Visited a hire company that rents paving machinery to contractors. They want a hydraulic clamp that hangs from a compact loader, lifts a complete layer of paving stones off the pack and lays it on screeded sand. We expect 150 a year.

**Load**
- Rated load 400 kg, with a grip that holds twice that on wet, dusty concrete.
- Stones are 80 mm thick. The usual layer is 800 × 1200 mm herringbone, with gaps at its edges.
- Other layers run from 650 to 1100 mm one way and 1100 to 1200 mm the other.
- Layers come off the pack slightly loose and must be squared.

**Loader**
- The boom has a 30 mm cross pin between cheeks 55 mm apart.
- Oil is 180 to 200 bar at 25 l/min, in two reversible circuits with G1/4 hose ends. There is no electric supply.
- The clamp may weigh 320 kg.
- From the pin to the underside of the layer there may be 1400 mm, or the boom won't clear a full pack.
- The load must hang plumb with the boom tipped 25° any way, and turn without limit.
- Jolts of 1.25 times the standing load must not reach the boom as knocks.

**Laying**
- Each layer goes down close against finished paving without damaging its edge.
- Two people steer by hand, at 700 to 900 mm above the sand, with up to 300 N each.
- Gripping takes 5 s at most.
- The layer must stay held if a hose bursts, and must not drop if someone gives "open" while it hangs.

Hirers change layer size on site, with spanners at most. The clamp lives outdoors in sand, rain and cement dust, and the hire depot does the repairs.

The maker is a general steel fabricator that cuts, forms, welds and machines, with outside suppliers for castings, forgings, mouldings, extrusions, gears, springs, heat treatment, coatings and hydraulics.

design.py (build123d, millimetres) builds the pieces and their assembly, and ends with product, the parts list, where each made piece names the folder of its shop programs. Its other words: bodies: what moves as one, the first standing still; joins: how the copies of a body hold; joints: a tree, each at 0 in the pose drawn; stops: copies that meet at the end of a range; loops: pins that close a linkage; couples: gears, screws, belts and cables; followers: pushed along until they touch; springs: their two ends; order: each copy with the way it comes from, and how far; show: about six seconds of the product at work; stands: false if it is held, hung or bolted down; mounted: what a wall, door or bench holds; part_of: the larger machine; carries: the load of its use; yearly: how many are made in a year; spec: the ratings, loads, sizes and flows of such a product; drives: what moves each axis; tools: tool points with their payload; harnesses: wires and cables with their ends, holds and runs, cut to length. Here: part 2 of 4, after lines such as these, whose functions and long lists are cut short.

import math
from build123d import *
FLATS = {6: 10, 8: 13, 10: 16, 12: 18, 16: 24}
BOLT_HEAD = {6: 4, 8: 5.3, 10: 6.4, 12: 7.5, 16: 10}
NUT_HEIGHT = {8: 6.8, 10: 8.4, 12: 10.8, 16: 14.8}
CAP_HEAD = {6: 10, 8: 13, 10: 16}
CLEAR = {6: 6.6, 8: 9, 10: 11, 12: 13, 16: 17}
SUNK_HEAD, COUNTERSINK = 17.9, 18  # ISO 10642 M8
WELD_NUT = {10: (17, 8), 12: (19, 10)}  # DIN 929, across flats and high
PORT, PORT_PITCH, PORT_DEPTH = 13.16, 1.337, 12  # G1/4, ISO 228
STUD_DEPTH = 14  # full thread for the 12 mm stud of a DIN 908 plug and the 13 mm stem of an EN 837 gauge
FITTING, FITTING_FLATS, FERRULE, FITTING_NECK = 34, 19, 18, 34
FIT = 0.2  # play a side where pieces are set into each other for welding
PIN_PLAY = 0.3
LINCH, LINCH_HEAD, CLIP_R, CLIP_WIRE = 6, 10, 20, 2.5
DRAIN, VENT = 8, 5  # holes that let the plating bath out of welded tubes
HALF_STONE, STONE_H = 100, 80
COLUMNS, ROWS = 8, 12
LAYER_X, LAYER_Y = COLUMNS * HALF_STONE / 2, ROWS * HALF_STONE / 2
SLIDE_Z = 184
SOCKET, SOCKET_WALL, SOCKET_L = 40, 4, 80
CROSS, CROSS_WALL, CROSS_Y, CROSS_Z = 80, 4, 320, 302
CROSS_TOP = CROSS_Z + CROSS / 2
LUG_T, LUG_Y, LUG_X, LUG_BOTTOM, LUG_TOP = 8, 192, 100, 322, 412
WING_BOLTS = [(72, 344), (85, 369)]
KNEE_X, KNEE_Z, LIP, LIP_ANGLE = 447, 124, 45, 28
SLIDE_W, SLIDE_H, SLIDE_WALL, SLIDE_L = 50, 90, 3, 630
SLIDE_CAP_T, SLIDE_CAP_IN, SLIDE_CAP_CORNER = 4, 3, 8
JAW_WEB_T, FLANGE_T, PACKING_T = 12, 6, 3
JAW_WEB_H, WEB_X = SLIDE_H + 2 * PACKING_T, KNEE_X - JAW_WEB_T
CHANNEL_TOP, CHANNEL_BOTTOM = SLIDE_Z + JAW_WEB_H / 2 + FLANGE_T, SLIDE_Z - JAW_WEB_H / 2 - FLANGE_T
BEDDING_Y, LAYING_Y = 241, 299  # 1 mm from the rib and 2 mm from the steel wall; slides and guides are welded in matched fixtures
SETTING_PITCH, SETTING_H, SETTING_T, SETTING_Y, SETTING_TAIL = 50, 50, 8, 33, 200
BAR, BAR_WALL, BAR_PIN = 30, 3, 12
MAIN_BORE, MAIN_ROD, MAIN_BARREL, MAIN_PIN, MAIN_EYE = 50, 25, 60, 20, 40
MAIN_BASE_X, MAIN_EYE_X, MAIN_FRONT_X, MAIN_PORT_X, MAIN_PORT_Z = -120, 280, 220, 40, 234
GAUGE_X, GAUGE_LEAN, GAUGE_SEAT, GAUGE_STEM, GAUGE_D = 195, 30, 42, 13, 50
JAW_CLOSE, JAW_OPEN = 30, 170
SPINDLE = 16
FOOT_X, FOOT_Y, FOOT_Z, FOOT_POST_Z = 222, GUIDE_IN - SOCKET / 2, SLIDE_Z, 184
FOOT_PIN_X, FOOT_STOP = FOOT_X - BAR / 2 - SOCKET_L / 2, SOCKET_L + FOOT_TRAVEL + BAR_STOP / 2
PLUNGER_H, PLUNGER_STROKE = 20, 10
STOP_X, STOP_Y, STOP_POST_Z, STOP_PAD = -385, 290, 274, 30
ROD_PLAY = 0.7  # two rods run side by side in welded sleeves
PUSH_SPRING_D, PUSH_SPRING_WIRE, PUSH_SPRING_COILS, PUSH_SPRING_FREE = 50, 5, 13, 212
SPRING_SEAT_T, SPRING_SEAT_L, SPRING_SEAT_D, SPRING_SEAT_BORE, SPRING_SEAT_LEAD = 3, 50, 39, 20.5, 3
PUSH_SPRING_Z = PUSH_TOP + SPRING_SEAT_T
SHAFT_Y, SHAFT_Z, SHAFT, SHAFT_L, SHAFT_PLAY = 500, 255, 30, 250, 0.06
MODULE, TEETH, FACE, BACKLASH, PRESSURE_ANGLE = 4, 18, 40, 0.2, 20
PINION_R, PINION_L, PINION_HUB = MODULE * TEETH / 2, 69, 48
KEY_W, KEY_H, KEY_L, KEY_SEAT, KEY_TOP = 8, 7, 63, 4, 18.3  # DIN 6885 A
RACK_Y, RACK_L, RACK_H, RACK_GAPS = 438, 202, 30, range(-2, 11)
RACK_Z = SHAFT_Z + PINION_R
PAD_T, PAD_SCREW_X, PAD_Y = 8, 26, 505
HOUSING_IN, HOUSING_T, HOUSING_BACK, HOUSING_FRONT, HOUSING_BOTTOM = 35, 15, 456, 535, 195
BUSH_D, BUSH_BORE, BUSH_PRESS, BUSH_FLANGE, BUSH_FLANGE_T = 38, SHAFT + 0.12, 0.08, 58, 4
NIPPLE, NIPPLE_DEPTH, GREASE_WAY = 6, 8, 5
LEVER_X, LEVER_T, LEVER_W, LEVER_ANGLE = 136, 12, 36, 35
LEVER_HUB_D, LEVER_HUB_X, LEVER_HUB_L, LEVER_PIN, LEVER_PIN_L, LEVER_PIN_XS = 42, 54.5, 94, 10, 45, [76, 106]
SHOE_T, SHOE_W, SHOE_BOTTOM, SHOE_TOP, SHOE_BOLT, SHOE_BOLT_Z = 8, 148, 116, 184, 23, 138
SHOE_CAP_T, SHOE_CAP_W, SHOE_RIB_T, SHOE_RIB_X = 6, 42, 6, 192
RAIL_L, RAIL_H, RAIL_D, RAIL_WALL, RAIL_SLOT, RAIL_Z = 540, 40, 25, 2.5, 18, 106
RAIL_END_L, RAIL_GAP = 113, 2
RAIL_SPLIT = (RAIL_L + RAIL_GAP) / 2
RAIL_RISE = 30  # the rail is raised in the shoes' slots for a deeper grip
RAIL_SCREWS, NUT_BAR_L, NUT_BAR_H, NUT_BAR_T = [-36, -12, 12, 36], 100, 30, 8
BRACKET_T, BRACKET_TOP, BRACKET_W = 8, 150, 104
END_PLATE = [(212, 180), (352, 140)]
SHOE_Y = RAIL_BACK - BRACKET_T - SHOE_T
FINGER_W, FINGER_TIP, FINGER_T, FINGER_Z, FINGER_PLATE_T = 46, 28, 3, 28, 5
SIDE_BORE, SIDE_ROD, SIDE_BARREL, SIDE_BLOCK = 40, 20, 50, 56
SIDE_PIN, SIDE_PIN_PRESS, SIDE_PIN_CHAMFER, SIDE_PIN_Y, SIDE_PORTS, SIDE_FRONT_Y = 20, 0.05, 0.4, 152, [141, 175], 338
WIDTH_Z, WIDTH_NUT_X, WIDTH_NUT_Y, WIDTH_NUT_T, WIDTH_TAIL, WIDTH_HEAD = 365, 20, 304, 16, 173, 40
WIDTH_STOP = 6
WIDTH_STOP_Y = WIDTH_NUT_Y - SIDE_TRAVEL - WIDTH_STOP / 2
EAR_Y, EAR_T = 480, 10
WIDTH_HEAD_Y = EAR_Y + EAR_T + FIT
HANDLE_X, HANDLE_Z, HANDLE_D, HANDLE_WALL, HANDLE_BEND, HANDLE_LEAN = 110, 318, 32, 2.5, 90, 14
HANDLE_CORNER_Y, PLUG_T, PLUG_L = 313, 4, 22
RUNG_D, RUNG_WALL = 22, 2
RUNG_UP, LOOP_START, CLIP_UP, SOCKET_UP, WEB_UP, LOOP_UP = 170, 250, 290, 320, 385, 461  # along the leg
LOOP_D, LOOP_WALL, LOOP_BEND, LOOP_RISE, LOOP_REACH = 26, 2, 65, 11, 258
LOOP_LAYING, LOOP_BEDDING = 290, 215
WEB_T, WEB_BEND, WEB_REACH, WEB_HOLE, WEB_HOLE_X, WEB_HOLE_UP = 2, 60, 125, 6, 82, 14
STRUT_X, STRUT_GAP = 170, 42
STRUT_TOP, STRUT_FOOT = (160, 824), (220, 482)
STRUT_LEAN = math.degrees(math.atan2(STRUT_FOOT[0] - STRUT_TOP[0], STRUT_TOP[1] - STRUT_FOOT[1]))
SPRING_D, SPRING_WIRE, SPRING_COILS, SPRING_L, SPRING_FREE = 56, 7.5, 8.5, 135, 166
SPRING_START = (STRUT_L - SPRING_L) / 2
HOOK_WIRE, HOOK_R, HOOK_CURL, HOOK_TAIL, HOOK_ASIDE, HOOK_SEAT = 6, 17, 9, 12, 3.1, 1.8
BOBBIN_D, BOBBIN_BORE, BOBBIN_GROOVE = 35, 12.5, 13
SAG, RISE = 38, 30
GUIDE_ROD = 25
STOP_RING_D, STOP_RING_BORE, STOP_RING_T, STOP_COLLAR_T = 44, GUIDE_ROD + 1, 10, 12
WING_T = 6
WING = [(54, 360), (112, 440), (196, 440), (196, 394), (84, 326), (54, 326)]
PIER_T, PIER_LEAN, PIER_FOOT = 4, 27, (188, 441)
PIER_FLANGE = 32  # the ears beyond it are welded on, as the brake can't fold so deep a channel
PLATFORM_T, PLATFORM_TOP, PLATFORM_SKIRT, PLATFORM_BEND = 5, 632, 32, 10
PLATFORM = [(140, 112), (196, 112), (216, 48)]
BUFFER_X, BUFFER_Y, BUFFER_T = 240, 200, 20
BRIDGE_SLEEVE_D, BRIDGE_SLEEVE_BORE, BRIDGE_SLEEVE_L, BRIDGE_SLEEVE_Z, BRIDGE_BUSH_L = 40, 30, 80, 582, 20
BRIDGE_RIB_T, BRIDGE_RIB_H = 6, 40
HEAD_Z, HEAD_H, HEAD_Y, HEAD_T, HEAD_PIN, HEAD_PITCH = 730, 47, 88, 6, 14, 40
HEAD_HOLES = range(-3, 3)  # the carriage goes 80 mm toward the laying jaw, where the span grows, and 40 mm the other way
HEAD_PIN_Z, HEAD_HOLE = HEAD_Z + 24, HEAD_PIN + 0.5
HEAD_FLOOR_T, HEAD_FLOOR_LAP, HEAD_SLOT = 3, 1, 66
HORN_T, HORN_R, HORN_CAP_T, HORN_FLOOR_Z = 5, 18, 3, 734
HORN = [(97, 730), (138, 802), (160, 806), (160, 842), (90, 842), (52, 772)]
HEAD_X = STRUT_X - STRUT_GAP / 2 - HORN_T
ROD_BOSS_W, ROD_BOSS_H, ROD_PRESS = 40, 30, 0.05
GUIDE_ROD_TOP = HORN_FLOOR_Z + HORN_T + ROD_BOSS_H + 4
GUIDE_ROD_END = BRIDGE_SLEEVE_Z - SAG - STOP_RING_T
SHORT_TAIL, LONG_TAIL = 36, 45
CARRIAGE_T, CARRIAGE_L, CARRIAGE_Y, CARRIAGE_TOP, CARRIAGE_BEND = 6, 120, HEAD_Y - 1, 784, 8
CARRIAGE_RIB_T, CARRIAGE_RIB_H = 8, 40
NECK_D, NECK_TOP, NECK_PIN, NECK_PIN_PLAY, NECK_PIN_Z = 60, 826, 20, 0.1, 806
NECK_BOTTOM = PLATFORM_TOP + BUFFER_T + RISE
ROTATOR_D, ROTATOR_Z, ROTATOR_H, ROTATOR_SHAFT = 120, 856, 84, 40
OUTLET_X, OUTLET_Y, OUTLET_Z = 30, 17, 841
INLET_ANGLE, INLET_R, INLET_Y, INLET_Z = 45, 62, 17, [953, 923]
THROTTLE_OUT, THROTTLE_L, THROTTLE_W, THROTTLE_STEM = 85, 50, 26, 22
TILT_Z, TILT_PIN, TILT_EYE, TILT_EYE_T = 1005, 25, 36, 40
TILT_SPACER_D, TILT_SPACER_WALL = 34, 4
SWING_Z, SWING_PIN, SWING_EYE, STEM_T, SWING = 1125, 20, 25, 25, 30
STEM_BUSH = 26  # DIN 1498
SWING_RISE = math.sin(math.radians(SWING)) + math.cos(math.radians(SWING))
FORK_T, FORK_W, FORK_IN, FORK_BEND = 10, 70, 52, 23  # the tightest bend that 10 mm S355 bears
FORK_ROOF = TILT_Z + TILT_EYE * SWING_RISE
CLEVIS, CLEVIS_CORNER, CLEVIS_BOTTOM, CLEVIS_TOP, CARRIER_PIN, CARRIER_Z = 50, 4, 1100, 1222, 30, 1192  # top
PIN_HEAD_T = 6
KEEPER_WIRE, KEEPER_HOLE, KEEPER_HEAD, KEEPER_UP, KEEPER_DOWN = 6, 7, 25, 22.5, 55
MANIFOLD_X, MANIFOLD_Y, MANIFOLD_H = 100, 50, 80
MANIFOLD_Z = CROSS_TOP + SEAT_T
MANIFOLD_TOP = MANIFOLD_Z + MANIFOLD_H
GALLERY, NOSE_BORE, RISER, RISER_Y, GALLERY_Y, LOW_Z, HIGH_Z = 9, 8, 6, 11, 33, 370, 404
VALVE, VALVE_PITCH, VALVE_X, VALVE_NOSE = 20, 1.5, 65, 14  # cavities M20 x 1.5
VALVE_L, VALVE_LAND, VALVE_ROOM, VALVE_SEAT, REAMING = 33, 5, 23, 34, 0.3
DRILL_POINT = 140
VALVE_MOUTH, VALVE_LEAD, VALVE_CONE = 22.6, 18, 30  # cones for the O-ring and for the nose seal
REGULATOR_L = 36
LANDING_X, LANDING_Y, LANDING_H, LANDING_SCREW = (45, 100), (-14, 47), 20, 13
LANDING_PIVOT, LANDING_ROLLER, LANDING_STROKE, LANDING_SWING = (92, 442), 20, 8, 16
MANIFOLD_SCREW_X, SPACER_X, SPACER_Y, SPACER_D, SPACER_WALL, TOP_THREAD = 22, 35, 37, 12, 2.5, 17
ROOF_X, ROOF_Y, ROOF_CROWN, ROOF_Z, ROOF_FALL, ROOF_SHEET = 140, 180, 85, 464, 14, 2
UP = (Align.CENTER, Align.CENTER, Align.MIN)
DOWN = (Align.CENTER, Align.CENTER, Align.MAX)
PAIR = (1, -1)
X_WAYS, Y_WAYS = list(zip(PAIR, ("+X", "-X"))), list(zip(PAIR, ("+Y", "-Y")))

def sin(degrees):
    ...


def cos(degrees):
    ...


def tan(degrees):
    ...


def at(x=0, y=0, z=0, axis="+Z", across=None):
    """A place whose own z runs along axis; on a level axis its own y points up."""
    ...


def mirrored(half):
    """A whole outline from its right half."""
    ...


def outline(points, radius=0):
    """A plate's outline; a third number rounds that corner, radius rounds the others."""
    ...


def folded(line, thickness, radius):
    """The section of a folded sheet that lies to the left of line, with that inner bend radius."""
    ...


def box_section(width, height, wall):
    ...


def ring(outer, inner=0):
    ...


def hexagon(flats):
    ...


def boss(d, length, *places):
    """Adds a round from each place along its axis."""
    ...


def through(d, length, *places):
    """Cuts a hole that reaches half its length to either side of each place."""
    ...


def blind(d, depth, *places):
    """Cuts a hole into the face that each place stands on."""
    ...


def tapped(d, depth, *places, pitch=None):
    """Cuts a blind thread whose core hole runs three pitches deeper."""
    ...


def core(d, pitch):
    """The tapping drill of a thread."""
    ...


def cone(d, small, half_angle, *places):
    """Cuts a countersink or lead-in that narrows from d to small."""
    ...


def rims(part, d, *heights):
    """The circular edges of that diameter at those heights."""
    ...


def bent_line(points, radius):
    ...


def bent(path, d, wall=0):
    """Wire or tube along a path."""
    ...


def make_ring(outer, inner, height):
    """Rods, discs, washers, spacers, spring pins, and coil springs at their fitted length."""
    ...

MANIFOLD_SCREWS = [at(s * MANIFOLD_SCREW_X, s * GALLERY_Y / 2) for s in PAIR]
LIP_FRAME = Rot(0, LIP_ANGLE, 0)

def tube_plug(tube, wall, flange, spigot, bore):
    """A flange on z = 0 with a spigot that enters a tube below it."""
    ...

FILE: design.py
def make_rack_pad():
    with BuildPart() as part:
        extrude(outline(mirrored([(HOUSING_IN - 1, -40), (HOUSING_IN - 1, 28)]), 3), PAD_T)
        through(6, 2 * PAD_T, *[at(s * PAD_SCREW_X) for s in PAIR])
    return part.part


def make_rack():
    """Along y, teeth down; origin on the pitch line, in the gap above the pinion."""
    with BuildPart() as part:
        with Locations((0, RACK_Y + RACK_L / 2 - SHAFT_Y, -MODULE)):
            Box(FACE, RACK_L, RACK_H, align=UP)
        half, slope = math.pi * MODULE / 4 + BACKLASH / 2, tan(PRESSURE_ANGLE)
        gap = outline(mirrored([(half + MODULE * slope, -MODULE), (half - 1.25 * MODULE * slope, 1.25 * MODULE)]))
        for i in RACK_GAPS:
            extrude(Plane.YZ * Pos(i * math.pi * MODULE, 0) * gap, FACE, both=True, mode=Mode.SUBTRACT)
        tapped(16, 24, at(0, RACK_Y - SHAFT_Y, CROSS_Z - RACK_Z, "-Y"))
    return part.part


def make_pinion():
    base, root, tip = PINION_R * cos(PRESSURE_ANGLE), PINION_R - 1.25 * MODULE, PINION_R + MODULE

    def flank(radius, side, tooth):
        roll = math.acos(min(base / radius, 1))
        half = (math.pi * MODULE / 2 - BACKLASH) / (2 * PINION_R) + tan(PRESSURE_ANGLE) - math.radians(PRESSURE_ANGLE) - math.tan(roll) + roll
        angle = 2 * math.pi * tooth / TEETH + side * half
        return radius * math.cos(angle), radius * math.sin(angle)

    with BuildPart() as part:
        with BuildSketch() as teeth:
            with BuildLine():
                for i in range(TEETH):
                    for side in PAIR:
                        Line(flank(root, side, i), flank(base, side, i))
                        Spline(*[flank(base + (tip - base) * (k / 5) ** 1.5, side, i) for k in range(6)])
                    RadiusArc(flank(tip, 1, i), flank(tip, -1, i), tip)
                    RadiusArc(flank(root, -1, i + 1), flank(root, 1, i), root)
            make_face()
            fillet([v for v in teeth.vertices() if math.hypot(v.X, v.Y) < root + 0.01], 0.45 * MODULE)
        extrude(amount=FACE / 2, both=True)
        Cylinder(PINION_HUB / 2, PINION_L)
        through(SHAFT, PINION_L, at())
        chamfer(rims(part, SHAFT, PINION_L / 2, -PINION_L / 2) + rims(part, PINION_HUB, PINION_L / 2, -PINION_L / 2), 1)
        with Locations((KEY_TOP / 2, 0)):
            Box(KEY_TOP, KEY_W, PINION_L, mode=Mode.SUBTRACT)
    return part.part


def make_arm_shaft():
    with BuildPart() as part:
        Cylinder((SHAFT - SHAFT_PLAY) / 2, SHAFT_L)
        chamfer(part.edges().filter_by(GeomType.CIRCLE), 1)
        with BuildSketch(Plane.YZ.offset(SHAFT / 2 - KEY_SEAT)):
            SlotOverall(KEY_L, KEY_W, rotation=90)
        extrude(amount=KEY_H, mode=Mode.SUBTRACT)
        through(LEVER_PIN, SHAFT, *[at(0, 0, s * x, "+X") for s in PAIR for x in LEVER_PIN_XS])
    return part.part


def make_key():
    with BuildPart() as part:
        with BuildSketch():
            SlotOverall(KEY_L, KEY_W)
        extrude(amount=KEY_H)
    return part.part


def make_arm_bush():
    with BuildPart() as part:
        Cylinder(BUSH_FLANGE / 2, BUSH_FLANGE_T, align=UP)
        Cylinder((BUSH_D + BUSH_PRESS) / 2, HOUSING_T, align=DOWN)
        through(BUSH_BORE, 3 * HOUSING_T, at())
        chamfer(rims(part, BUSH_D + BUSH_PRESS, -HOUSING_T) + rims(part, BUSH_BORE, -HOUSING_T), 0.8)
        blind(GREASE_WAY, BUSH_D, at(0, -BUSH_D, -HOUSING_T / 2, "-Y"))
    return part.part


def make_grease_nipple():
    with BuildPart() as part:
        Cylinder(NIPPLE / 2, 5.5, align=DOWN)
        extrude(hexagon(7), 3)
        revolve(Plane.XZ * outline([(0, 3), (2.4, 3), (2.4, 6), (3.25, 7.5), (2, 10), (0, 10)]), Axis.Z)
    return part.part


def make_lever_hub():
    with BuildPart() as part:
        extrude(ring(LEVER_HUB_D, SHAFT), LEVER_HUB_L)
        chamfer(part.edges().filter_by(GeomType.CIRCLE), 1)
        through(LEVER_PIN, LEVER_HUB_D, *[at(0, 0, x - LEVER_HUB_X, "+Y") for x in LEVER_PIN_XS])
    return part.part


def make_lever():
    with BuildPart() as part:
        reach, half = SHOE_Y - SHAFT_Y, LEVER_W / 2
        roots = [(s * half * cos(LEVER_ANGLE), s * half * sin(LEVER_ANGLE)) for s in PAIR]
        tips = [(reach, s * half / sin(LEVER_ANGLE) - reach / tan(LEVER_ANGLE)) for s in PAIR]
        extrude(outline(roots + tips[::-1]), LEVER_T / 2, both=True)
        through(LEVER_HUB_D, LEVER_T, at())
    return part.part


def make_lever_shoe():
    """Origin between the bolts, at the lower ends of their slots."""
    with BuildPart() as part:
        with BuildSketch():
            add(outline(mirrored([(SHOE_W / 2, SHOE_BOTTOM - SHOE_BOLT_Z, 5), (SHOE_W / 2, SHOE_TOP - SHOE_BOLT_Z)])))
            with Locations(*[(s * SHOE_BOLT, RAIL_RISE / 2) for s in PAIR]):
                SlotOverall(RAIL_RISE + 10, 10 + 2 * FIT, rotation=90, mode=Mode.SUBTRACT)
        extrude(amount=SHOE_T)
    return part.part


def make_shoe_cap():
    with BuildPart() as part:
        extrude(outline(mirrored([(SHOE_W / 2, 0), (SHOE_W / 2, SHOE_CAP_W, 5)])), SHOE_CAP_T)
    return part.part


def make_shoe_rib():
    """Origin in the corner between shoe and cap; it ends above the raised rail."""
    with BuildPart() as part:
        drop = SHOE_TOP - RAIL_Z - RAIL_H / 2 - RAIL_RISE - 1
        extrude(outline([(0, 0), (0, -drop), (12, -drop), (32, -5), (32, 0)]), SHOE_RIB_T / 2, both=True)
    return part.part


def make_rail_bracket():
    """Origin on the rail's centre line; the screw heads lie sunk in the face that slides on the shoe."""
    with BuildPart() as part:
        extrude(outline(mirrored([(BRACKET_W / 2, -RAIL_H / 2), (BRACKET_W / 2, BRACKET_TOP - RAIL_Z)]), 5), BRACKET_T)
        through(CLEAR[10], 2 * BRACKET_T, *[at(s * SHOE_BOLT, SHOE_BOLT_Z - RAIL_Z) for s in PAIR])
        through(CLEAR[8], 2 * BRACKET_T, *[at(x) for x in RAIL_SCREWS])
        cone(COUNTERSINK, CLEAR[8], 45, *[at(x, axis="-Z") for x in RAIL_SCREWS])
    return part.part


def make_end_plate():
    """Carries a rail end; origin on the rail's centre line, at the split."""
    with BuildPart() as part:
        (root, high), (tip, low) = [(x - RAIL_SPLIT, z - RAIL_Z) for x, z in END_PLATE]
        extrude(outline([(root, -RAIL_H / 2), (tip, -RAIL_H / 2), (tip, low, 8), (root, high)], 5), BRACKET_T / 2, both=True)
        through(CLEAR[8], BRACKET_T, *[at(x) for x in RAIL_SCREWS])
        through(16, BRACKET_T, at(-40, 36), at(16, 34))
    return part.part


def rail_section():
    """C section, open toward +x."""
    with BuildSketch() as sketch:
        add(box_section(RAIL_D, RAIL_H, RAIL_WALL))
        with Locations((RAIL_D / 2, 0)):
            Rectangle(RAIL_D, RAIL_SLOT, mode=Mode.SUBTRACT)
    return sketch.sketch


def make_side_rail():
    """Short enough for the narrowest span; the rail ends slide into the open slots in its back."""
    with BuildPart() as part:
        extrude(Plane.YZ * rail_section(), RAIL_L / 2, both=True)
        through(CLEAR[8], RAIL_D, *[at(s * LEVER_X + x, 0, 0, "+Y") for s in PAIR for x in RAIL_SCREWS])
        with BuildSketch(Plane.XZ):
            with Locations(*[(s * RAIL_SPLIT, 0) for s in PAIR]):
                SlotOverall(2 * RAIL_SCREWS[-1] + 8, 8 + 2 * FIT)
        extrude(amount=RAIL_D, mode=Mode.SUBTRACT)
    return part.part


def make_rail_end():
    """Origin at the split."""
    with BuildPart() as part:
        extrude(Plane.YZ.offset(RAIL_GAP / 2) * rail_section(), RAIL_END_L)
        through(CLEAR[8], RAIL_D, *[at(x, 0, 0, "+Y") for x in RAIL_SCREWS[2:]])
    return part.part


def make_nut_bar():
    """Lies inside the rail and clamps the whole width of its back."""
    with BuildPart() as part:
        Box(NUT_BAR_L, NUT_BAR_H, NUT_BAR_T, align=UP)
        through(8, 2 * NUT_BAR_T, *[at(x) for x in RAIL_SCREWS])
    return part.part


def make_finger():
    with BuildPart() as part:
        extrude(outline(mirrored([(FINGER_TIP / 2, FINGER_Z - RAIL_Z), (FINGER_W / 2, -RAIL_H / 2), (FINGER_W / 2, RAIL_H / 2)]), 4), FINGER_T)
        through(CLEAR[10], 2 * FINGER_T, at())
    return part.part


def make_finger_plate():
    with BuildPart() as part:
        with BuildSketch():
            RectangleRounded(FINGER_W + 10, RAIL_H, 4)
        extrude(amount=FINGER_PLATE_T)
        through(CLEAR[10], 2 * FINGER_PLATE_T, at())
    return part.part


def make_channel_nut():
    with BuildPart() as part:
        Box(20, 34, 8, align=DOWN)
        chamfer(part.edges().filter_by(Axis.X).group_by(Axis.Z)[-1], 2)
        through(10, 16, at())
    return part.part


def make_side_cylinder():
    """Along y, origin on its anchor pin. The rear block holds both ports, the check valve and a spherical eye, which lets it follow the rack."""
    with BuildPart() as part:
        with Locations((0, sum(SIDE_PORTS) / 2 - SIDE_PIN_Y, 0)):
            Box(SIDE_BLOCK, 62, SIDE_BLOCK)
        chamfer(part.edges().filter_by(Axis.Y), 5)
        boss(SIDE_BARREL, SIDE_FRONT_Y - SIDE_PIN_Y, at(axis="+Y"))
        blind(SIDE_ROD + 0.1, 145, at(0, SIDE_FRONT_Y - SIDE_PIN_Y, 0, "+Y"))
        blind(PORT, PORT_DEPTH, *[at(-SIDE_BLOCK / 2, y - SIDE_PIN_Y, 0, "-X") for y in SIDE_PORTS])
        through(SIDE_PIN, SIDE_BLOCK, at())
    return part.part


def make_side_piston():
    with BuildPart() as part:
        Cylinder(SIDE_ROD / 2, 143, align=DOWN)
        Cylinder(8, 20, align=UP)
    return part.part


WIDTH_SPINDLE_L = WIDTH_HEAD_Y + WIDTH_HEAD - 6 - WIDTH_TAIL


def make_width_spindle():
    with BuildPart() as part:
        Cylinder(SPINDLE / 2, WIDTH_SPINDLE_L, align=UP)
        through(WIDTH_STOP, SPINDLE, at(0, 0, WIDTH_STOP_Y - WIDTH_TAIL, "+X"))
    return part.part


def make_width_head():
    with BuildPart() as part:
        extrude(hexagon(FLATS[16]), WIDTH_HEAD)
        through(SPINDLE + FIT, 2 * WIDTH_HEAD, at())
    return part.part


# ======== Handles; their origin is the corner where the level foot meets the leaning leg
def on_leg(x, up, out=0):
    """A point so far up the leg, and so far out along the loop."""
    return x, up * sin(HANDLE_LEAN) + out * cos(LOOP_RISE), up * cos(HANDLE_LEAN) + out * sin(LOOP_RISE)


def handle_leg_path():
    return bent_line([(0, EAR_Y - PLUG_T - HANDLE_CORNER_Y, 0), (0, 0, 0), on_leg(0, SOCKET_UP)], HANDLE_BEND)


def make_handle_leg():
    with BuildPart() as part:
        add(bent(handle_leg_path(), HANDLE_D, HANDLE_WALL))
        through(LINCH + PIN_PLAY, HANDLE_D + 2, at(*on_leg(0, CLIP_UP), "+X"))
        blind(VENT, 2 * HANDLE_WALL, at(0, EAR_Y - PLUG_L - VENT - HANDLE_CORNER_Y, -HANDLE_D / 2, "-Z"))  # lets rain out in front of the plug
    return part.part


def make_handle_plug():
    return tube_plug(HANDLE_D, HANDLE_WALL, PLUG_T, PLUG_L - PLUG_T, 10)


RUNG_END = HANDLE_X - 12


def make_handle_rung():
    with BuildPart() as part:
        extrude(Plane.YZ * ring(RUNG_D, RUNG_D - 2 * RUNG_WALL), RUNG_END, both=True)
        through(HANDLE_D, RUNG_D + 2, *[at(s * HANDLE_X) for s in PAIR])
        blind(VENT, 2 * RUNG_WALL, at(0, 0, -RUNG_D / 2, "-Z"))
    return part.part


def loop_path(left, right):
    return bent_line([on_leg(HANDLE_X, LOOP_START), on_leg(HANDLE_X, LOOP_UP), on_leg(right, LOOP_UP, LOOP_REACH),
                      on_leg(-left, LOOP_UP, LOOP_REACH), on_leg(-HANDLE_X, LOOP_UP), on_leg(-HANDLE_X, LOOP_START)], LOOP_BEND)


def handle_loop(left, right):
    with BuildPart() as part:
        add(bent(loop_path(left, right), LOOP_D, LOOP_WALL))
        through(LINCH + PIN_PLAY, LOOP_D + 2, *[at(*on_leg(s * HANDLE_X, CLIP_UP), "+X") for s in PAIR])
    return part.part


def make_far_loop():
    return handle_loop(LOOP_LAYING, LOOP_BEDDING)


def make_near_loop():
    return handle_loop(LOOP_BEDDING, LOOP_LAYING)


def make_far_web():
    """Fills the shoulder of the loop between its two tubes."""
    with BuildPart() as part:
        half, start = HANDLE_X - LOOP_D / 2, 44
        line = [on_leg(0, WEB_UP)[1:], on_leg(0, LOOP_UP)[1:], on_leg(0, LOOP_UP, start)[1:]]
        extrude(Plane.YZ * folded(line, WEB_T, WEB_BEND), half, both=True)

        def edge(corner, side):
            flare = (corner - HANDLE_X) / LOOP_REACH
            return [(side * half, start)] + [(side * (HANDLE_X + out * flare - LOOP_D / 2 * math.hypot(1, flare)), out) for out in (start + 8, WEB_REACH)]

        shoulder = Pos(*on_leg(0, LOOP_UP)) * Rot(LOOP_RISE, 0, 0)
        extrude(shoulder * outline(edge(LOOP_BEDDING, 1) + edge(LOOP_LAYING, -1)[::-1]), WEB_T)
        through(WEB_HOLE, 3 * WEB_T, *[Pos(*on_leg(s * WEB_HOLE_X, WEB_UP + WEB_HOLE_UP)) * Rot(90 - HANDLE_LEAN, 0, 0) for s in PAIR])
    return part.part


def make_near_web():
    with BuildPart() as part:
        mirror(make_far_web(), Plane.YZ)
    return part.part


# ======== Bridge, struts and head
def make_platform():
    """An eight-sided pan with its skirts folded down; origin on top."""
    with BuildPart() as part:
        (skirt, side), corner, end = PLATFORM
        extrude(outline(mirrored([(corner[0], -side), (end[0], -end[1]), end, corner])), -PLATFORM_T)
        section = folded([(-1, -PLATFORM_T), (PLATFORM_BEND, -PLATFORM_T), (PLATFORM_BEND, -PLATFORM_SKIRT)], PLATFORM_T, PLATFORM_BEND)
        folds = [((skirt + 4, side), (-skirt - 4, side)), (end, corner), ((end[0], -end[1]), end), ((corner[0], -side), (end[0], -end[1]))]
        for s in PAIR:
            for a, b in folds:
                a, b = Vector(*a) * s, Vector(*b) * s
                along = (a - b).normalized()
                extrude(Plane((a + b) / 2, x_dir=Vector(0, 0, 1).cross(along), z_dir=along) * section, (a - b).length / 2 - 4, both=True)
        through(BRIDGE_SLEEVE_D + 2 * FIT, 3 * PLATFORM_T, *[at(s * STRUT_X) for s in PAIR])
    return part.part


def make_bridge_sleeve():
    """Has a bush in each end and grease between them, so that the rod slides under a load that hangs off centre."""
    with BuildPart() as part:
        extrude(ring(BRIDGE_SLEEVE_D, BRIDGE_SLEEVE_BORE), BRIDGE_SLEEVE_L)
        chamfer(part.edges().filter_by(GeomType.CIRCLE), 0.5)
    return part.part


def make_bridge_bush():
    with BuildPart() as part:
        extrude(ring(BRIDGE_SLEEVE_BORE + BUSH_PRESS, GUIDE_ROD + ROD_PLAY), BRIDGE_BUSH_L)
        chamfer(part.edges().filter_by(GeomType.CIRCLE), 0.5)
    return part.part


def make_bridge_rib():
    """Stands under the pan from sleeve to sleeve and keeps them upright."""
    with BuildPart() as part:
        Box(2 * STRUT_X - BRIDGE_SLEEVE_D, BRIDGE_RIB_H, BRIDGE_RIB_T)
    return part.part


def on_pier(y, z):
    """A point of the frame's side view, seen from the foot of a leaning pier."""
    y, z = y - PIER_FOOT[0], z - PIER_FOOT[1]
    return y * cos(PIER_LEAN) + z * sin(PIER_LEAN), z * cos(PIER_LEAN) - y * sin(PIER_LEAN)


PIER_FOLD, PIER_TOP = 2 * PIER_T + FIT, PLATFORM_TOP - PLATFORM_T
PIER_L = (PIER_TOP - PIER_FOOT[1] - PIER_FOLD * sin(PIER_LEAN)) / cos(PIER_LEAN)


def pier_side(keep):
    """The side of a pier: the folded flange, or the ear beyond it."""
    wing, (y, z) = LUG_Y + WING_T, STRUT_FOOT
    with BuildSketch() as sketch:
        add(outline([(PIER_FOLD, 0), on_pier(wing, 440), on_pier(wing, 402), on_pier(wing + 12, 402), (*on_pier(y + 25, z), 25), on_pier(PLATFORM[0][1] - 1, PIER_TOP), (PIER_FOLD, PIER_L)]))
        split(bisect_by=Plane.YZ.offset(PIER_FLANGE), keep=keep)
    return sketch.sketch


def make_pier():
    """A leaning leg of the bridge, folded into a channel."""
    with BuildPart() as part:
        half = STRUT_GAP / 2 + PIER_T
        extrude(folded([(-half, PIER_FOLD), (-half, 0), (half, 0), (half, PIER_FOLD)], PIER_T, PIER_T), PIER_L)
        for x in (-half, half - PIER_T):
            extrude(Plane.YZ.offset(x) * pier_side(Keep.BOTTOM), PIER_T)
    return part.part


def make_pier_ear():
    """Carries the strut's lower bolt."""
    with BuildPart() as part:
        extrude(pier_side(Keep.TOP), PIER_T / 2, both=True)
        through(CLEAR[12], PIER_T, at(*on_pier(*STRUT_FOOT)))
    return part.part


def make_wing():
    with BuildPart() as part:
        extrude(outline([(x, z - CROSS_TOP) for x, z in WING], 4), WING_T / 2, both=True)
        through(CLEAR[10], WING_T, *[at(x, z - CROSS_TOP) for x, z in WING_BOLTS])
    return part.part


def make_buffer():
    with BuildPart() as part:
        with BuildSketch():
            RectangleRounded(BUFFER_X, BUFFER_Y, 6)
        extrude(amount=BUFFER_T)
    return part.part


HOOK_L = SPRING_START + SPRING_L - HOOK_SEAT


def hook_path():
    with BuildLine() as line:
        tail = Line((HOOK_R + 2 * HOOK_CURL, HOOK_TAIL - HOOK_L), (HOOK_R + 2 * HOOK_CURL, -HOOK_L))
        curl = JernArc(tail @ 1, tail % 1, HOOK_CURL, -180)
        leg = Line(curl @ 1, (HOOK_R, 0))
        eye = JernArc(leg @ 1, leg % 1, HOOK_R, 180)
        leg = Line(eye @ 1, (-HOOK_R, -HOOK_L))
        curl = JernArc(leg @ 1, leg % 1, HOOK_CURL, -180)
        Line(curl @ 1, (-HOOK_R - 2 * HOOK_CURL, HOOK_TAIL - HOOK_L))
    return line.wire()


def make_strut_hook():
    """A hairpin that hangs on its bobbin, passes through the spring and catches its far end."""
    return bent(hook_path(), HOOK_WIRE)


def make_strut_spring():
    return make_ring(SPRING_D, SPRING_D - 2 * SPRING_WIRE, SPRING_L)


def make_push_spring():
    return make_ring(PUSH_SPRING_D, PUSH_SPRING_D - 2 * PUSH_SPRING_WIRE, CHANNEL_TOP - PUSH_SPRING_Z)


def make_spring_seat():
    """Carries a push-off spring on the bar and keeps it straight."""
    with BuildPart() as part:
        extrude(ring(PUSH_SPRING_D, SPRING_SEAT_BORE), SPRING_SEAT_T)
        extrude(ring(SPRING_SEAT_D, SPRING_SEAT_BORE), SPRING_SEAT_L)
        chamfer(rims(part, SPRING_SEAT_D, SPRING_SEAT_L), SPRING_SEAT_LEAD)
    return part.part


BOBBIN_NECK = 2 * HOOK_R - HOOK_WIRE - 0.2


def make_bobbin():
    """One half; two of them meet in the eye of a hook."""
    with BuildPart() as part:
        extrude(ring(BOBBIN_NECK, BOBBIN_BORE), BOBBIN_GROOVE / 2)
        extrude(Plane.XY.offset(BOBBIN_GROOVE / 2) * ring(BOBBIN_D, BOBBIN_BORE), (STRUT_GAP - BOBBIN_GROOVE) / 2 - FIT)
    return part.part


def make_horn_plate():
    with BuildPart() as part:
        pins = [(s * STRUT_TOP[0], STRUT_TOP[1] - HEAD_Z) for s in PAIR]
        with BuildSketch():
            add(outline(mirrored([(y, z - HEAD_Z, 0 if y == STRUT_TOP[0] else 10) for y, z in HORN])))
            with Locations(*pins):
                Circle(HORN_R)
                Circle(CLEAR[12] / 2, mode=Mode.SUBTRACT)
        extrude(amount=HORN_T / 2, both=True)
    return part.part


def make_horn_floor():
    with BuildPart() as part:
        extrude(Plane.YZ * folded([(-128, 60), (-94, 0), (94, 0), (128, 60)], HORN_T, HORN_T), STRUT_GAP / 2, both=True)
        through(GUIDE_ROD + FIT, 3 * HORN_T, at())
    return part.part


HORN_CAP = (92, 838)


def make_horn_cap():
    with BuildPart() as part:
        extrude(Plane.YZ * folded([(40, 0), (0, 0), (-35, -64)], HORN_CAP_T, HORN_CAP_T), STRUT_GAP / 2, both=True)
    return part.part


def make_head_rail():
    """The row of holes lets the rotator be set over the centre of mass."""
    with BuildPart() as part:
        extrude(outline(mirrored([(HEAD_X, 0), (HEAD_X, HEAD_H)])), HEAD_T)
        through(HEAD_HOLE, 2 * HEAD_T, *[at(i * HEAD_PITCH, HEAD_PIN_Z - HEAD_Z) for i in HEAD_HOLES])
    return part.part


def make_head_floor():
    """Keeps rails and horns square under the rotator's torque; the rotator's sleeve travels in the slot."""
    with BuildPart() as part:
        first, last = (HEAD_HOLES[0] + 1) * HEAD_PITCH, (HEAD_HOLES[-1] - 1) * HEAD_PITCH
        with BuildSketch():
            Rectangle(2 * (HEAD_X + HEAD_FLOOR_LAP), 2 * (HEAD_Y + HEAD_FLOOR_LAP))
            with Locations(((first + last) / 2, 0)):
                SlotCenterToCenter(last - first, HEAD_SLOT, mode=Mode.SUBTRACT)
        extrude(amount=-HEAD_FLOOR_T)
    return part.part


def make_rod_boss():
    """Spans the horn and takes the bending of the guide rod, which is pressed in and welded only at its unloaded top."""
    with BuildPart() as part:
        Box(STRUT_GAP, ROD_BOSS_W, ROD_BOSS_H, align=UP)
        through(GUIDE_ROD - ROD_PRESS, 2 * ROD_BOSS_H, at())
    return part.part


RELIEF, RELIEF_D = 3, 13


def guide_rod(tail):
    """Origin on the shoulder that the stop collar is screwed up to."""
    with BuildPart() as part:
        Cylinder(GUIDE_ROD / 2, GUIDE_ROD_TOP - GUIDE_ROD_END, align=UP)
        Cylinder(SPINDLE / 2, tail, align=DOWN)
        chamfer(rims(part, SPINDLE, -tail), 1.5)
        chamfer(rims(part, GUIDE_ROD, 0), 0.5)
        extrude(ring(SPINDLE, RELIEF_D), -RELIEF, mode=Mode.SUBTRACT)
    return part.part


def make_short_guide_rod():
    return guide_rod(SHORT_TAIL)


def make_long_guide_rod():
    return guide_rod(LONG_TAIL)


def make_stop_collar():
    return make_ring(STOP_RING_D, SPINDLE, STOP_COLLAR_T)


def make_stop_ring():
    return make_ring(STOP_RING_D, STOP_RING_BORE, STOP_RING_T)


def make_carriage():
    with BuildPart() as part:
        side, low = CARRIAGE_Y, HEAD_Z + 4 - CARRIAGE_TOP
        extrude(Plane.YZ * folded([(side, low), (side, 0), (-side, 0), (-side, low)], CARRIAGE_T, CARRIAGE_BEND), CARRIAGE_L / 2, both=True)
        through(NECK_D + 2 * FIT, 3 * CARRIAGE_T, at())
        through(HEAD_HOLE, 2 * HEAD_Y, *[at(s * HEAD_PITCH, 0, HEAD_PIN_Z - CARRIAGE_TOP, "+Y") for s in PAIR])
    return part.part


def make_carriage_rib():
    """Leads the load from the rotator's sleeve into a side of the carriage."""
    with BuildPart() as part:
        inner, outer, crop = NECK_D / 2, CARRIAGE_Y - CARRIAGE_T - FIT, CARRIAGE_BEND + 1
        extrude(outline([(inner, 0), (outer - crop, 0), (outer, -crop), (outer, -CARRIAGE_RIB_H), (inner, -CARRIAGE_RIB_H)]), CARRIAGE_RIB_T / 2, both=True)
    return part.part


def make_rotator_socket():
    with BuildPart() as part:
        extrude(ring(NECK_D, ROTATOR_SHAFT), NECK_BOTTOM - NECK_TOP)
        chamfer(rims(part, ROTATOR_SHAFT, 0) + rims(part, NECK_D, 0), 1)
        through(NECK_PIN, NECK_D, at(0, 0, NECK_PIN_Z - NECK_TOP, "+X"))
    return part.part


# ======== Pins
def linch_at(grip):
    """How far the linch pin lies from the head of a pin that passes through grip."""
    return grip + LINCH / 2 + 0.5

def headed_pin(d, grip, head=PIN_HEAD_T, play=0):
    """Head on z = 0, shank down, cross hole for a linch pin."""
    with BuildPart() as part:
        length = grip + 15
        Cylinder(d / 2 + 4, head, align=UP)
        Cylinder((d - play) / 2, length, align=DOWN)
        chamfer(rims(part, d - play, -length), 1.5)
        through(LINCH + PIN_PLAY, d, at(0, 0, -linch_at(grip), "+Y"))
    return part.part


CYLINDER_GRIP, FORK_GRIP, HEAD_GRIP = 2 * (SETTING_Y + SETTING_T), 2 * (FORK_IN + FORK_T), HEAD_Y + HEAD_T


def make_cylinder_pin():
    return headed_pin(MAIN_PIN, CYLINDER_GRIP)


def make_swing_pin():
    return headed_pin(SWING_PIN, CLEVIS)


def make_shaft_pin():
    """Carries the clamp on the rotator's shaft, and turns it."""
    return headed_pin(NECK_PIN, NECK_D, play=NECK_PIN_PLAY)


def make_tilt_pin():
    return headed_pin(TILT_PIN, FORK_GRIP, KEEPER_HEAD)


def pin_handle_path():
    return bent_line([(0, KEEPER_UP, -KEEPER_HEAD - FORK_T), (0, KEEPER_UP, 0), (0, -KEEPER_DOWN, 0), (0, -KEEPER_DOWN, -KEEPER_HEAD)], KEEPER_WIRE)


def make_pin_handle():
    """Welded across the head of the tilt pin; its upper leg enters the fork and keeps the pin from turning."""
    return bent(pin_handle_path(), KEEPER_WIRE)


def make_head_pin():
    with BuildPart() as part:
        Cylinder(HEAD_PIN / 2, 2 * (HEAD_GRIP + 14))
        chamfer(part.edges().filter_by(GeomType.CIRCLE), 1)
        through(LINCH + PIN_PLAY, HEAD_PIN, *[at(0, 0, s * linch_at(HEAD_GRIP), "+Y") for s in PAIR])
    return part.part


def make_linch_pin():
    with BuildPart() as part:
        boss(LINCH, 42, at(0, CLIP_R, 0, "-Y"))
        with Locations((0, CLIP_R, -2.5)):
            Box(LINCH_HEAD, LINCH_HEAD, 11)
        add(make_linch_ring(), mode=Mode.SUBTRACT)
    return part.part


def make_linch_ring():
    """Snaps down round the end of the secured pin."""
    with BuildPart() as part:
        with Locations((0, 0, -(LINCH + CLIP_WIRE) / 2 - 0.1)):
            Torus(CLIP_R, CLIP_WIRE / 2)
    return part.part


def make_tube_pin():
    with BuildPart() as part:
        boss(LINCH, 46, at(-23, 0, 0, "+X"))
        boss(10, 7, at(HANDLE_D / 2, 0, 0, "+X"))
        add(make_tube_clip(), mode=Mode.SUBTRACT)
    return part.part


def make_tube_clip():
    """The spring bow of the tube pin."""
    with BuildPart() as part:
        revolve(Plane.XZ * Pos((HANDLE_D + CLIP_WIRE + FIT) / 2, 0) * ring(CLIP_WIRE), Axis.Z, 180)
    return part.part


def make_lock_pin(d, grip):
    """Ball lock pin with a button handle."""
    with BuildPart() as part:
        Cylinder(d / 2, grip + 8, align=DOWN)
        chamfer(rims(part, d, -grip - 8), 1)
        Cylinder(d / 2 + 3, 18, align=UP)
        boss(d + 16, 8, at(0, 0, 18))
        boss(8, 4, at(0, 0, 26))
    return part.part


def make_index_plunger():
    with BuildPart() as part:
        boss(30, 16, at(0, 0, PLUNGER_H))
        fillet(rims(part, 30, PLUNGER_H + 16), 6)
        boss(BAR_PIN, PLUNGER_H + PLUNGER_STROKE, at(0, 0, -PLUNGER_STROKE))
        chamfer(rims(part, BAR_PIN, -PLUNGER_STROKE), 1)
    return part.part


# ======== Rotator and hanger
INLET = Rot(0, 0, INLET_ANGLE)
INLETS = [INLET * at(INLET_R, y, z - ROTATOR_Z, "+X") for y, z in ((INLET_Y, INLET_Z[0]), (-INLET_Y, INLET_Z[0]), (0, INLET_Z[1]))]
THROTTLE = Rot(0, 0, -10) * at(INLET_R, 0, 60, "+X")


def make_rotator():
    with BuildPart() as part:
        eye = TILT_Z - ROTATOR_Z
        Cylinder(ROTATOR_D / 2, ROTATOR_H, align=UP)
        chamfer(part.edges().filter_by(GeomType.CIRCLE), 4)
        for z in (18, 44):
            extrude(Plane.XY.offset(z) * ring(ROTATOR_D, ROTATOR_D - 2), 1.5, mode=Mode.SUBTRACT)
        extrude(Plane.YZ * outline(mirrored([(TILT_EYE + 8, ROTATOR_H), (TILT_EYE, eye - 30), (TILT_EYE, eye + TILT_EYE)])), TILT_EYE_T / 2, both=True)
        with Locations(INLET * Pos(INLET_R - 20, 0, sum(INLET_Z) / 2 - ROTATOR_Z)):
            Box(40, 2 * INLET_Y + 28, INLET_Z[0] - INLET_Z[1] + 26)
        boss(26, 10, THROTTLE * Pos(0, 0, -10))
        boss(13, 6, *[Rot(0, 0, a) * Pos(46, 0, ROTATOR_H) for a in (135, 180, 225, 315, 350)])
        through(TILT_PIN + FIT, TILT_EYE_T, at(0, 0, eye, "+X"))
        blind(ROTATOR_SHAFT + 10.1, 50, at(axis="-Z"))
        blind(PORT, PORT_DEPTH, THROTTLE, *INLETS)
    return part.part


def make_rotator_shaft():
    with BuildPart() as part:
        collar = NECK_TOP - ROTATOR_Z
        boss(ROTATOR_SHAFT + 10, 51, at(0, 0, -1))
        with Locations((0, 0, collar)):
            Box(2 * OUTLET_X, 4 * OUTLET_Y, -collar - 1, align=UP)
        chamfer(part.edges().filter_by(Axis.Z).group_by(Axis.Z)[0], 5)
        boss(ROTATOR_SHAFT - FIT, 42, at(0, 0, collar, "-Z"))
        through(NECK_PIN, ROTATOR_SHAFT, at(0, 0, NECK_PIN_Z - ROTATOR_Z, "+X"))
        blind(PORT, PORT_DEPTH, *[at(OUTLET_X, s * OUTLET_Y, OUTLET_Z - ROTATOR_Z, "+X") for s in PAIR])
    return part.part


THROTTLE_PIPE = Pos(0, -26, 16) * Rot(0, 55, 0) * Rot(-10, 0, 0)
THROTTLE_BODY = THROTTLE_PIPE * Pos(0, 0, THROTTLE_OUT)
THROTTLE_PORT = THROTTLE_BODY * Pos(0, 0, THROTTLE_L / 2)


def make_throttle():
    """Elbow, short pipe and in-line needle valve; one turning hose feeds the rotator through it."""
    with BuildPart() as part:
        Cylinder(PORT / 2, PORT_DEPTH - 2, align=DOWN)
        extrude(hexagon(19), 24)
        boss(14, 34, at(0, 0, 16, "-Y"))
        boss(12, THROTTLE_OUT, THROTTLE_PIPE)
        with Locations(THROTTLE_BODY):
            Box(THROTTLE_W, THROTTLE_W, THROTTLE_L)
        boss(16, THROTTLE_STEM, THROTTLE_BODY * at(axis="-X"))
        blind(PORT, PORT_DEPTH, THROTTLE_PORT)
    return part.part


def make_throttle_knob():
    with BuildPart() as part:
        Cylinder(19, 34, align=UP)
        fillet(part.edges().filter_by(GeomType.CIRCLE), 6)
        with PolarLocations(21, 8):
            Cylinder(4, 34, align=UP, mode=Mode.SUBTRACT)
    return part.part


def make_fork():
    """Origin on the tilt pin; the rotator's square eye meets the roof at the ends of the swing."""
    with BuildPart() as part:
        roof, half = FORK_ROOF - TILT_Z, FORK_W / 2
        extrude(Plane.XZ * folded([(-FORK_IN, -half), (-FORK_IN, roof), (FORK_IN, roof), (FORK_IN, -half)], FORK_T, FORK_BEND), half, both=True)
        fillet(part.edges().filter_by(Axis.X).group_by(Axis.Z)[0], half - 2)
        through(TILT_PIN + PIN_PLAY, FORK_GRIP, at(axis="+X"))
        blind(KEEPER_HOLE, FORK_T, at(-FORK_GRIP / 2, 0, KEEPER_UP, "-X"))
    return part.part


TILT_SPACER = FORK_IN - TILT_EYE_T / 2 - 0.5


def make_tilt_spacer():
    return make_ring(TILT_SPACER_D, TILT_SPACER_D - 2 * TILT_SPACER_WALL, TILT_SPACER)


def make_stem():
    with BuildPart() as part:
        foot = FORK_ROOF + FORK_T - SWING_Z
        extrude(outline(mirrored([(20, foot), (20, -32, 10), (SWING_EYE, -20, 10), (SWING_EYE, SWING_EYE)])), STEM_T / 2, both=True)
        through(STEM_BUSH, STEM_T, at())
    return part.part


CLEVIS_GAP = STEM_T + 1


def make_boom_clevis():
    """Origin on the swing pin; the upper hole takes the carrier's 30 mm pin."""
    with BuildPart() as part:
        with BuildSketch(Plane.XY.offset(CLEVIS_BOTTOM - SWING_Z)):
            RectangleRounded(CLEVIS, CLEVIS, 4)
        extrude(amount=CLEVIS_TOP - CLEVIS_BOTTOM)
        extrude(Plane.YZ * outline(mirrored([(CLEVIS_GAP / 2, -CLEVIS), (CLEVIS_GAP / 2, SWING_EYE * SWING_RISE)])), CLEVIS, both=True, mode=Mode.SUBTRACT)
        through(SWING_PIN + FIT, CLEVIS, at(axis="+Y"))
        through(CARRIER_PIN + FIT, CLEVIS, at(0, 0, CARRIER_Z - SWING_Z, "+Y"))
    return part.part


# ======== Hydraulics
GAUGE_PORT = Pos(GAUGE_X - MAIN_BASE_X, 0, 0) * Rot(-GAUGE_LEAN, 0, 0) * Pos(0, 0, GAUGE_SEAT)


def make_main_cylinder():
    """Along x, origin on the base pin. The block on top holds the pilot-operated check valve; the gauge port opens into the oil that it locks in."""
    with BuildPart() as part:
        front = MAIN_FRONT_X - MAIN_BASE_X
        boss(MAIN_EYE, 2 * SETTING_Y - 1, at(0, 0.5 - SETTING_Y, 0, "+Y"))
        boss(MAIN_EYE - 6, 30, at(axis="+X"))
        boss(MAIN_BARREL, front - 26, at(26, 0, 0, "+X"))
        with Locations((-MAIN_BASE_X, 0, 20)):
            Box(2 * MAIN_PORT_X, 36, MAIN_PORT_Z - SLIDE_Z - 4, align=UP)
        boss(24, GAUGE_SEAT, GAUGE_PORT * Pos(0, 0, -GAUGE_SEAT))
        blind(PORT, STUD_DEPTH, GAUGE_PORT)
        blind(MAIN_ROD + 0.1, 290, at(front, 0, 0, "+X"))
        blind(PORT, PORT_DEPTH, *[at(s * MAIN_PORT_X - MAIN_BASE_X, 0, MAIN_PORT_Z - SLIDE_Z, way) for s, way in X_WAYS])
        through(MAIN_PIN + 0.1, 2 * SETTING_Y, at(axis="+Y"))
    return part.part


def make_main_piston():
    with BuildPart() as part:
        boss(MAIN_EYE, 2 * SETTING_Y - 1, at(0, 0.5 - SETTING_Y, 0, "+Y"))
        boss(MAIN_ROD, MAIN_EYE_X - MAIN_FRONT_X + 290 - JAW_CLOSE, at(axis="-X"))
        through(MAIN_PIN + 0.1, 2 * SETTING_Y, at(axis="+Y"))
    return part.part


END_PORTS = {name: at(s * MANIFOLD_X, column * GALLERY_Y, z - MANIFOLD_Z, dict(X_WAYS)[s]) for name, s, column, z in [
    ("close", 1, 0, LOW_Z), ("open", 1, 1, LOW_Z), ("near arm close", 1, -1, LOW_Z), ("near arm open", 1, 1, HIGH_Z), ("jaw open", 1, -1, HIGH_Z),
    ("far arm close", -1, -1, LOW_Z), ("far arm open", -1, 1, LOW_Z), ("push-off lift", -1, 0, LOW_Z), ("jaw close", -1, 1, HIGH_Z),
    ("push-off pilot", -1, 0, HIGH_Z), ("plug", 1, 0, HIGH_Z)]}
GALLERIES = [("close", "push-off lift"), ("open", "far arm open"), ("near arm close", "far arm close"), ("plug", "push-off pilot")]
STUBS, STUB_DEPTH = ["near arm open", "jaw open", "jaw close"], MANIFOLD_X - VALVE_X + RISER
# Mouth and depth of the nose bore: sequence valves for the arms, for opening the jaw and for closing it, and the relief valve
CAVITIES = [(at(VALVE_X, -MANIFOLD_Y, LOW_Z - MANIFOLD_Z, "-Y"), MANIFOLD_Y), (at(VALVE_X, -MANIFOLD_Y, HIGH_Z - MANIFOLD_Z, "-Y"), MANIFOLD_Y),
            (at(-VALVE_X, MANIFOLD_Y, HIGH_Z - MANIFOLD_Z, "+Y"), MANIFOLD_Y - RISER_Y + 2), (at(-VALVE_X, MANIFOLD_Y, LOW_Z - MANIFOLD_Z, "+Y"), MANIFOLD_Y)]
# Mouth and depth: to the landing valve, from it, and the plugged link that feeds the jaw's closing valve
RISERS = [(at(x, y, MANIFOLD_H), MANIFOLD_TOP - z) for x, y, z in ((VALVE_X, GALLERY_Y, LOW_Z), (VALVE_X, 0, HIGH_Z), (-VALVE_X, RISER_Y, LOW_Z))]
LANDING_SCREWS = [Pos(VALVE_X + s * LANDING_SCREW, GALLERY_Y / 2) for s in PAIR]
TOP_SCREWS = [at(s * SPACER_X, t * SPACER_Y, MANIFOLD_H) for s in PAIR for t in PAIR] + [screw * Pos(0, 0, MANIFOLD_H) for screw in LANDING_SCREWS]


def make_manifold():
    """Four galleries run from end to end: arms, Close and Open side by side, and Release above Close.
    Each cavity is stepped: the side port meets the wide bore, and the nose seal enters its reamed seat by a cone below it."""
    with BuildPart() as part:
        Box(2 * MANIFOLD_X, 2 * MANIFOLD_Y, MANIFOLD_H, align=UP)
        tapped(PORT, STUD_DEPTH, *END_PORTS.values(), RISERS[2][0], pitch=PORT_PITCH)
        for mouth, depth in CAVITIES:
            blind(VALVE, STUD_DEPTH, mouth)
            cone(VALVE_MOUTH, VALVE, VALVE_CONE, mouth)
            blind(core(VALVE, VALVE_PITCH), VALVE_ROOM, mouth)
            cone(VALVE_LEAD, VALVE_NOSE, VALVE_CONE, mouth * Pos(0, 0, -VALVE_ROOM))
            blind(VALVE_NOSE, VALVE_SEAT, mouth)
            blind(VALVE_NOSE - REAMING, VALVE_SEAT + 1, mouth)
            blind(NOSE_BORE, depth, mouth)
            cone(NOSE_BORE, 0, DRILL_POINT / 2, mouth * Pos(0, 0, -depth))
        blind(GALLERY, 2 * MANIFOLD_X, *[END_PORTS[name] for name, _ in GALLERIES])
        blind(GALLERY, STUB_DEPTH, *[END_PORTS[name] for name in STUBS])
        for mouth, depth in RISERS:
            blind(RISER, depth, mouth)
        through(CLEAR[8], 2 * MANIFOLD_H, *MANIFOLD_SCREWS)
        tapped(6, TOP_THREAD, *TOP_SCREWS)
    return part.part


def make_valve():
    """The waist is the side port; the land below it carries the seal that parts it from the nose port."""
    with BuildPart() as part:
        extrude(hexagon(24), 12)
        boss(12, 26, at())
        Cylinder(VALVE / 2, PORT_DEPTH, align=DOWN)
        Cylinder(VALVE_NOSE / 2 - 1, VALVE_L, align=DOWN)
        boss(VALVE_NOSE - 0.05, VALVE_LAND, at(0, 0, -VALVE_L))
    return part.part


def make_flow_regulator():
    with BuildPart() as part:
        Cylinder(PORT / 2, PORT_DEPTH, align=DOWN)
        extrude(Rot(0, 0, 30) * hexagon(FITTING_FLATS), REGULATOR_L)
        blind(PORT, PORT_DEPTH, at(z=REGULATOR_L))
        through(RISER, 2 * REGULATOR_L, at())
    return part.part


def make_landing_valve():
    """Origin in the middle of the manifold's top; O-rings seal it to the two risers."""
    with BuildPart() as part:
        (back, front), (left, right), pivot = LANDING_X, LANDING_Y, at(LANDING_PIVOT[0], 0, LANDING_PIVOT[1] - MANIFOLD_TOP, "+Y")
        extrude(outline([(back, left), (front, left), (front, right), (back, right)], 3), LANDING_H)
        with Locations(pivot):
            Box(18, 2 * LANDING_H, 10 + FIT, mode=Mode.SUBTRACT)
        through(6.1, -2 * left, pivot)
        through(CLEAR[6], 2 * LANDING_H, *LANDING_SCREWS)
    return part.part


def make_landing_lever():
    """Origin on its pivot; the long guide rod presses the roller in the last of the suspension's travel."""
    with BuildPart() as part:
        out = STRUT_X - LANDING_PIVOT[0]
        up = GUIDE_ROD_END - LONG_TAIL - RISE + LANDING_STROKE - LANDING_ROLLER / 2 - LANDING_PIVOT[1]
        extrude(Plane.XZ * outline([(-6, -5), (out - 18, -5), (out + 4, up - 3), (out - 4, up + 3), (out - 22, 5), (-6, 5)], 3), 5, both=True)
        boss(LANDING_ROLLER, 12, at(out, -6, up, "+Y"))
        boss(6, 26, at(0, -13, 0, "+Y"))
    return part.part


def make_gauge():
    """Back entry: the dial faces away from the stem."""
    with BuildPart() as part:
        Cylinder(PORT / 2, GAUGE_STEM, align=DOWN)
        extrude(hexagon(17), 14)
        boss(GAUGE_D, 28, at(z=14))
        blind(GAUGE_D - 6, 2, at(z=42))
    return part.part


def make_port_plug():
    with BuildPart() as part:
        Cylinder(PORT / 2, PORT_DEPTH, align=DOWN)
        Cylinder(9, 5, align=UP)
        extrude(hexagon(6), 5, mode=Mode.SUBTRACT)
    return part.part


def make_hose_fitting(neck=0):
    """A neck brings the hexagon out to where a spanner reaches it."""
    with BuildPart() as part:
        Cylinder(PORT / 2, PORT_DEPTH - 2, align=DOWN)
        extrude(Pos(0, 0, neck) * Rot(0, 0, 30) * hexagon(FITTING_FLATS), 8)
        Cylinder(FERRULE / 2, FITTING + neck, align=UP)
        chamfer(rims(part, FERRULE, FITTING + neck), 1)
        through(7, 2 * (FITTING + neck), at())
    return part.part


def make_valve_roof():
    with BuildPart() as part:
        line = [(-ROOF_X, -ROOF_FALL), (-ROOF_CROWN, 0), (ROOF_CROWN, 0), (ROOF_X, -ROOF_FALL)]
        extrude(Plane.XZ * folded(line, ROOF_SHEET, ROOF_SHEET), ROOF_Y, both=True)
        fillet([e for e in part.edges() if abs(e.length - ROOF_SHEET) < 0.01 and abs(e.center().X) > ROOF_X - 1], 30)
        through(CLEAR[6], 3 * ROOF_SHEET, *[at(s * SPACER_X, t * SPACER_Y) for s in PAIR for t in PAIR])
    return part.part


def make_roof_spacer():
    return make_ring(SPACER_D, SPACER_D - 2 * SPACER_WALL, ROOF_Z - MANIFOLD_TOP)


# ======== Fasteners and the load
def make_bolt(d, length):
    with BuildPart() as part:
        extrude(hexagon(FLATS[d]), BOLT_HEAD[d])
        Cylinder(d / 2, length, align=DOWN)
    return part.part


def make_cap_screw(d, length):
    with BuildPart() as part:
        Cylinder(CAP_HEAD[d] / 2, d, align=UP)
        extrude(Plane.XY.offset(d) * hexagon(0.8 * d), -0.55 * d, mode=Mode.SUBTRACT)
        Cylinder(d / 2, length, align=DOWN)
    return part.part


def make_sunk_screw(d, length):
    with BuildPart() as part:
        Cone(d / 2, SUNK_HEAD / 2, (SUNK_HEAD - d) / 2, align=DOWN)
        Cylinder(d / 2, length, align=DOWN)
        extrude(hexagon(5), -3, mode=Mode.SUBTRACT)
    return part.part


def make_nut(d, height=None):
    with BuildPart() as part:
        extrude(hexagon(FLATS[d]), height or NUT_HEIGHT[d])
        through(d, 4 * d, at())
    return part.part


def make_weld_nut(d):
    with BuildPart() as part:
        flats, height = WELD_NUT[d]
        extrude(hexagon(flats), height)
        through(d, 4 * d, at())
    return part.part


def make_lock_nut(d):
    with BuildPart() as part:
        extrude(hexagon(FLATS[d]), NUT_HEIGHT[d])
        Cylinder(0.44 * FLATS[d], NUT_HEIGHT[d] + 0.3 * d, align=UP)
        through(d, 4 * d, at())
    return part.part


def make_dome_nut():
    with BuildPart() as part:
        extrude(hexagon(FLATS[10]), 8)
        Cylinder(7.6, 20, align=UP)
        fillet(rims(part, 15.2, 20), 7.2)
        blind(10, 12, at(axis="-Z"))
    return part.part


def make_paver_layer():
    """One herringbone layer, as it comes off the pack."""
    with BuildPart() as stone:
        Box(2 * HALF_STONE, HALF_STONE, STONE_H, align=UP)
        chamfer(stone.edges().filter_by(Axis.Z) + stone.edges().group_by(Axis.Z)[-1], 3)
    with BuildPart() as part:
        places = []
        for row in range(ROWS):
            for column in range(COLUMNS):
                x, y = column * HALF_STONE - LAYER_X, row * HALF_STONE - LAYER_Y
                if (column - row) % 4 == 0 and column < COLUMNS - 1:
                    places.append(Pos(x + HALF_STONE, y + HALF_STONE / 2))
                if (column - row) % 4 == 3 and row < ROWS - 1:
                    places.append(Pos(x + HALF_STONE / 2, y + HALF_STONE) * Rot(0, 0, 90))
        with Locations(*places):
            add(stone.part)
    return part.part


# ======== Places
TURNS = [Rot(0, 0, 0), Rot(0, 0, 180)]  # bedding jaw and far side; laying jaw and near side
ON_LIP = Pos(KNEE_X, 0, KNEE_Z) * LIP_FRAME
FLANGES = [at(KNEE_X, 0, z, across="+Y") for z in (CHANNEL_TOP - FLANGE_T, CHANNEL_BOTTOM)]
PACKINGS = [at(x, s * y, SLIDE_Z + t * (SLIDE_H + PACKING_T) / 2, up, inward)
            for x, y, inward in ((WEB_X, BEDDING_Y, "-X"), (-WEB_X, LAYING_Y, "+X")) for t in PAIR for s, up in zip(PAIR, ("+Z", "-Z"))]
SLIDE_CAPS = [turn * at(WEB_X - SLIDE_L + SLIDE_CAP_IN, s * y, SLIDE_Z - FIT, "-X") for turn, y in zip(TURNS, (BEDDING_Y, -LAYING_Y)) for s in PAIR]
ON_HANDLE = Pos(0, HANDLE_CORNER_Y, HANDLE_Z)
LEANING = Rot(-HANDLE_LEAN, 0, 0)
ON_ROTATOR = Pos(0, 0, ROTATOR_Z)
STRUTS = [Pos(s * STRUT_X, *STRUT_TOP) * Rot(STRUT_LEAN, 0, 0) for s in PAIR]
PIERS = [Pos(s * STRUT_X, *PIER_FOOT) * Rot(PIER_LEAN, 0, 0) for s in PAIR]
STRUT_PINS = [(*STRUT_TOP, STRUT_GAP / 2 + HORN_T), (*STRUT_FOOT, STRUT_GAP / 2 + PIER_T)]
POSTS = [(FOOT_X, s * FOOT_Y, FOOT_POST_Z) for s in PAIR] + [(STOP_X, s * STOP_Y, STOP_POST_Z) for s in PAIR]
PLUNGERS = [at(FOOT_PIN_X, s * FOOT_Y, FOOT_Z + SOCKET / 2) for s in PAIR]
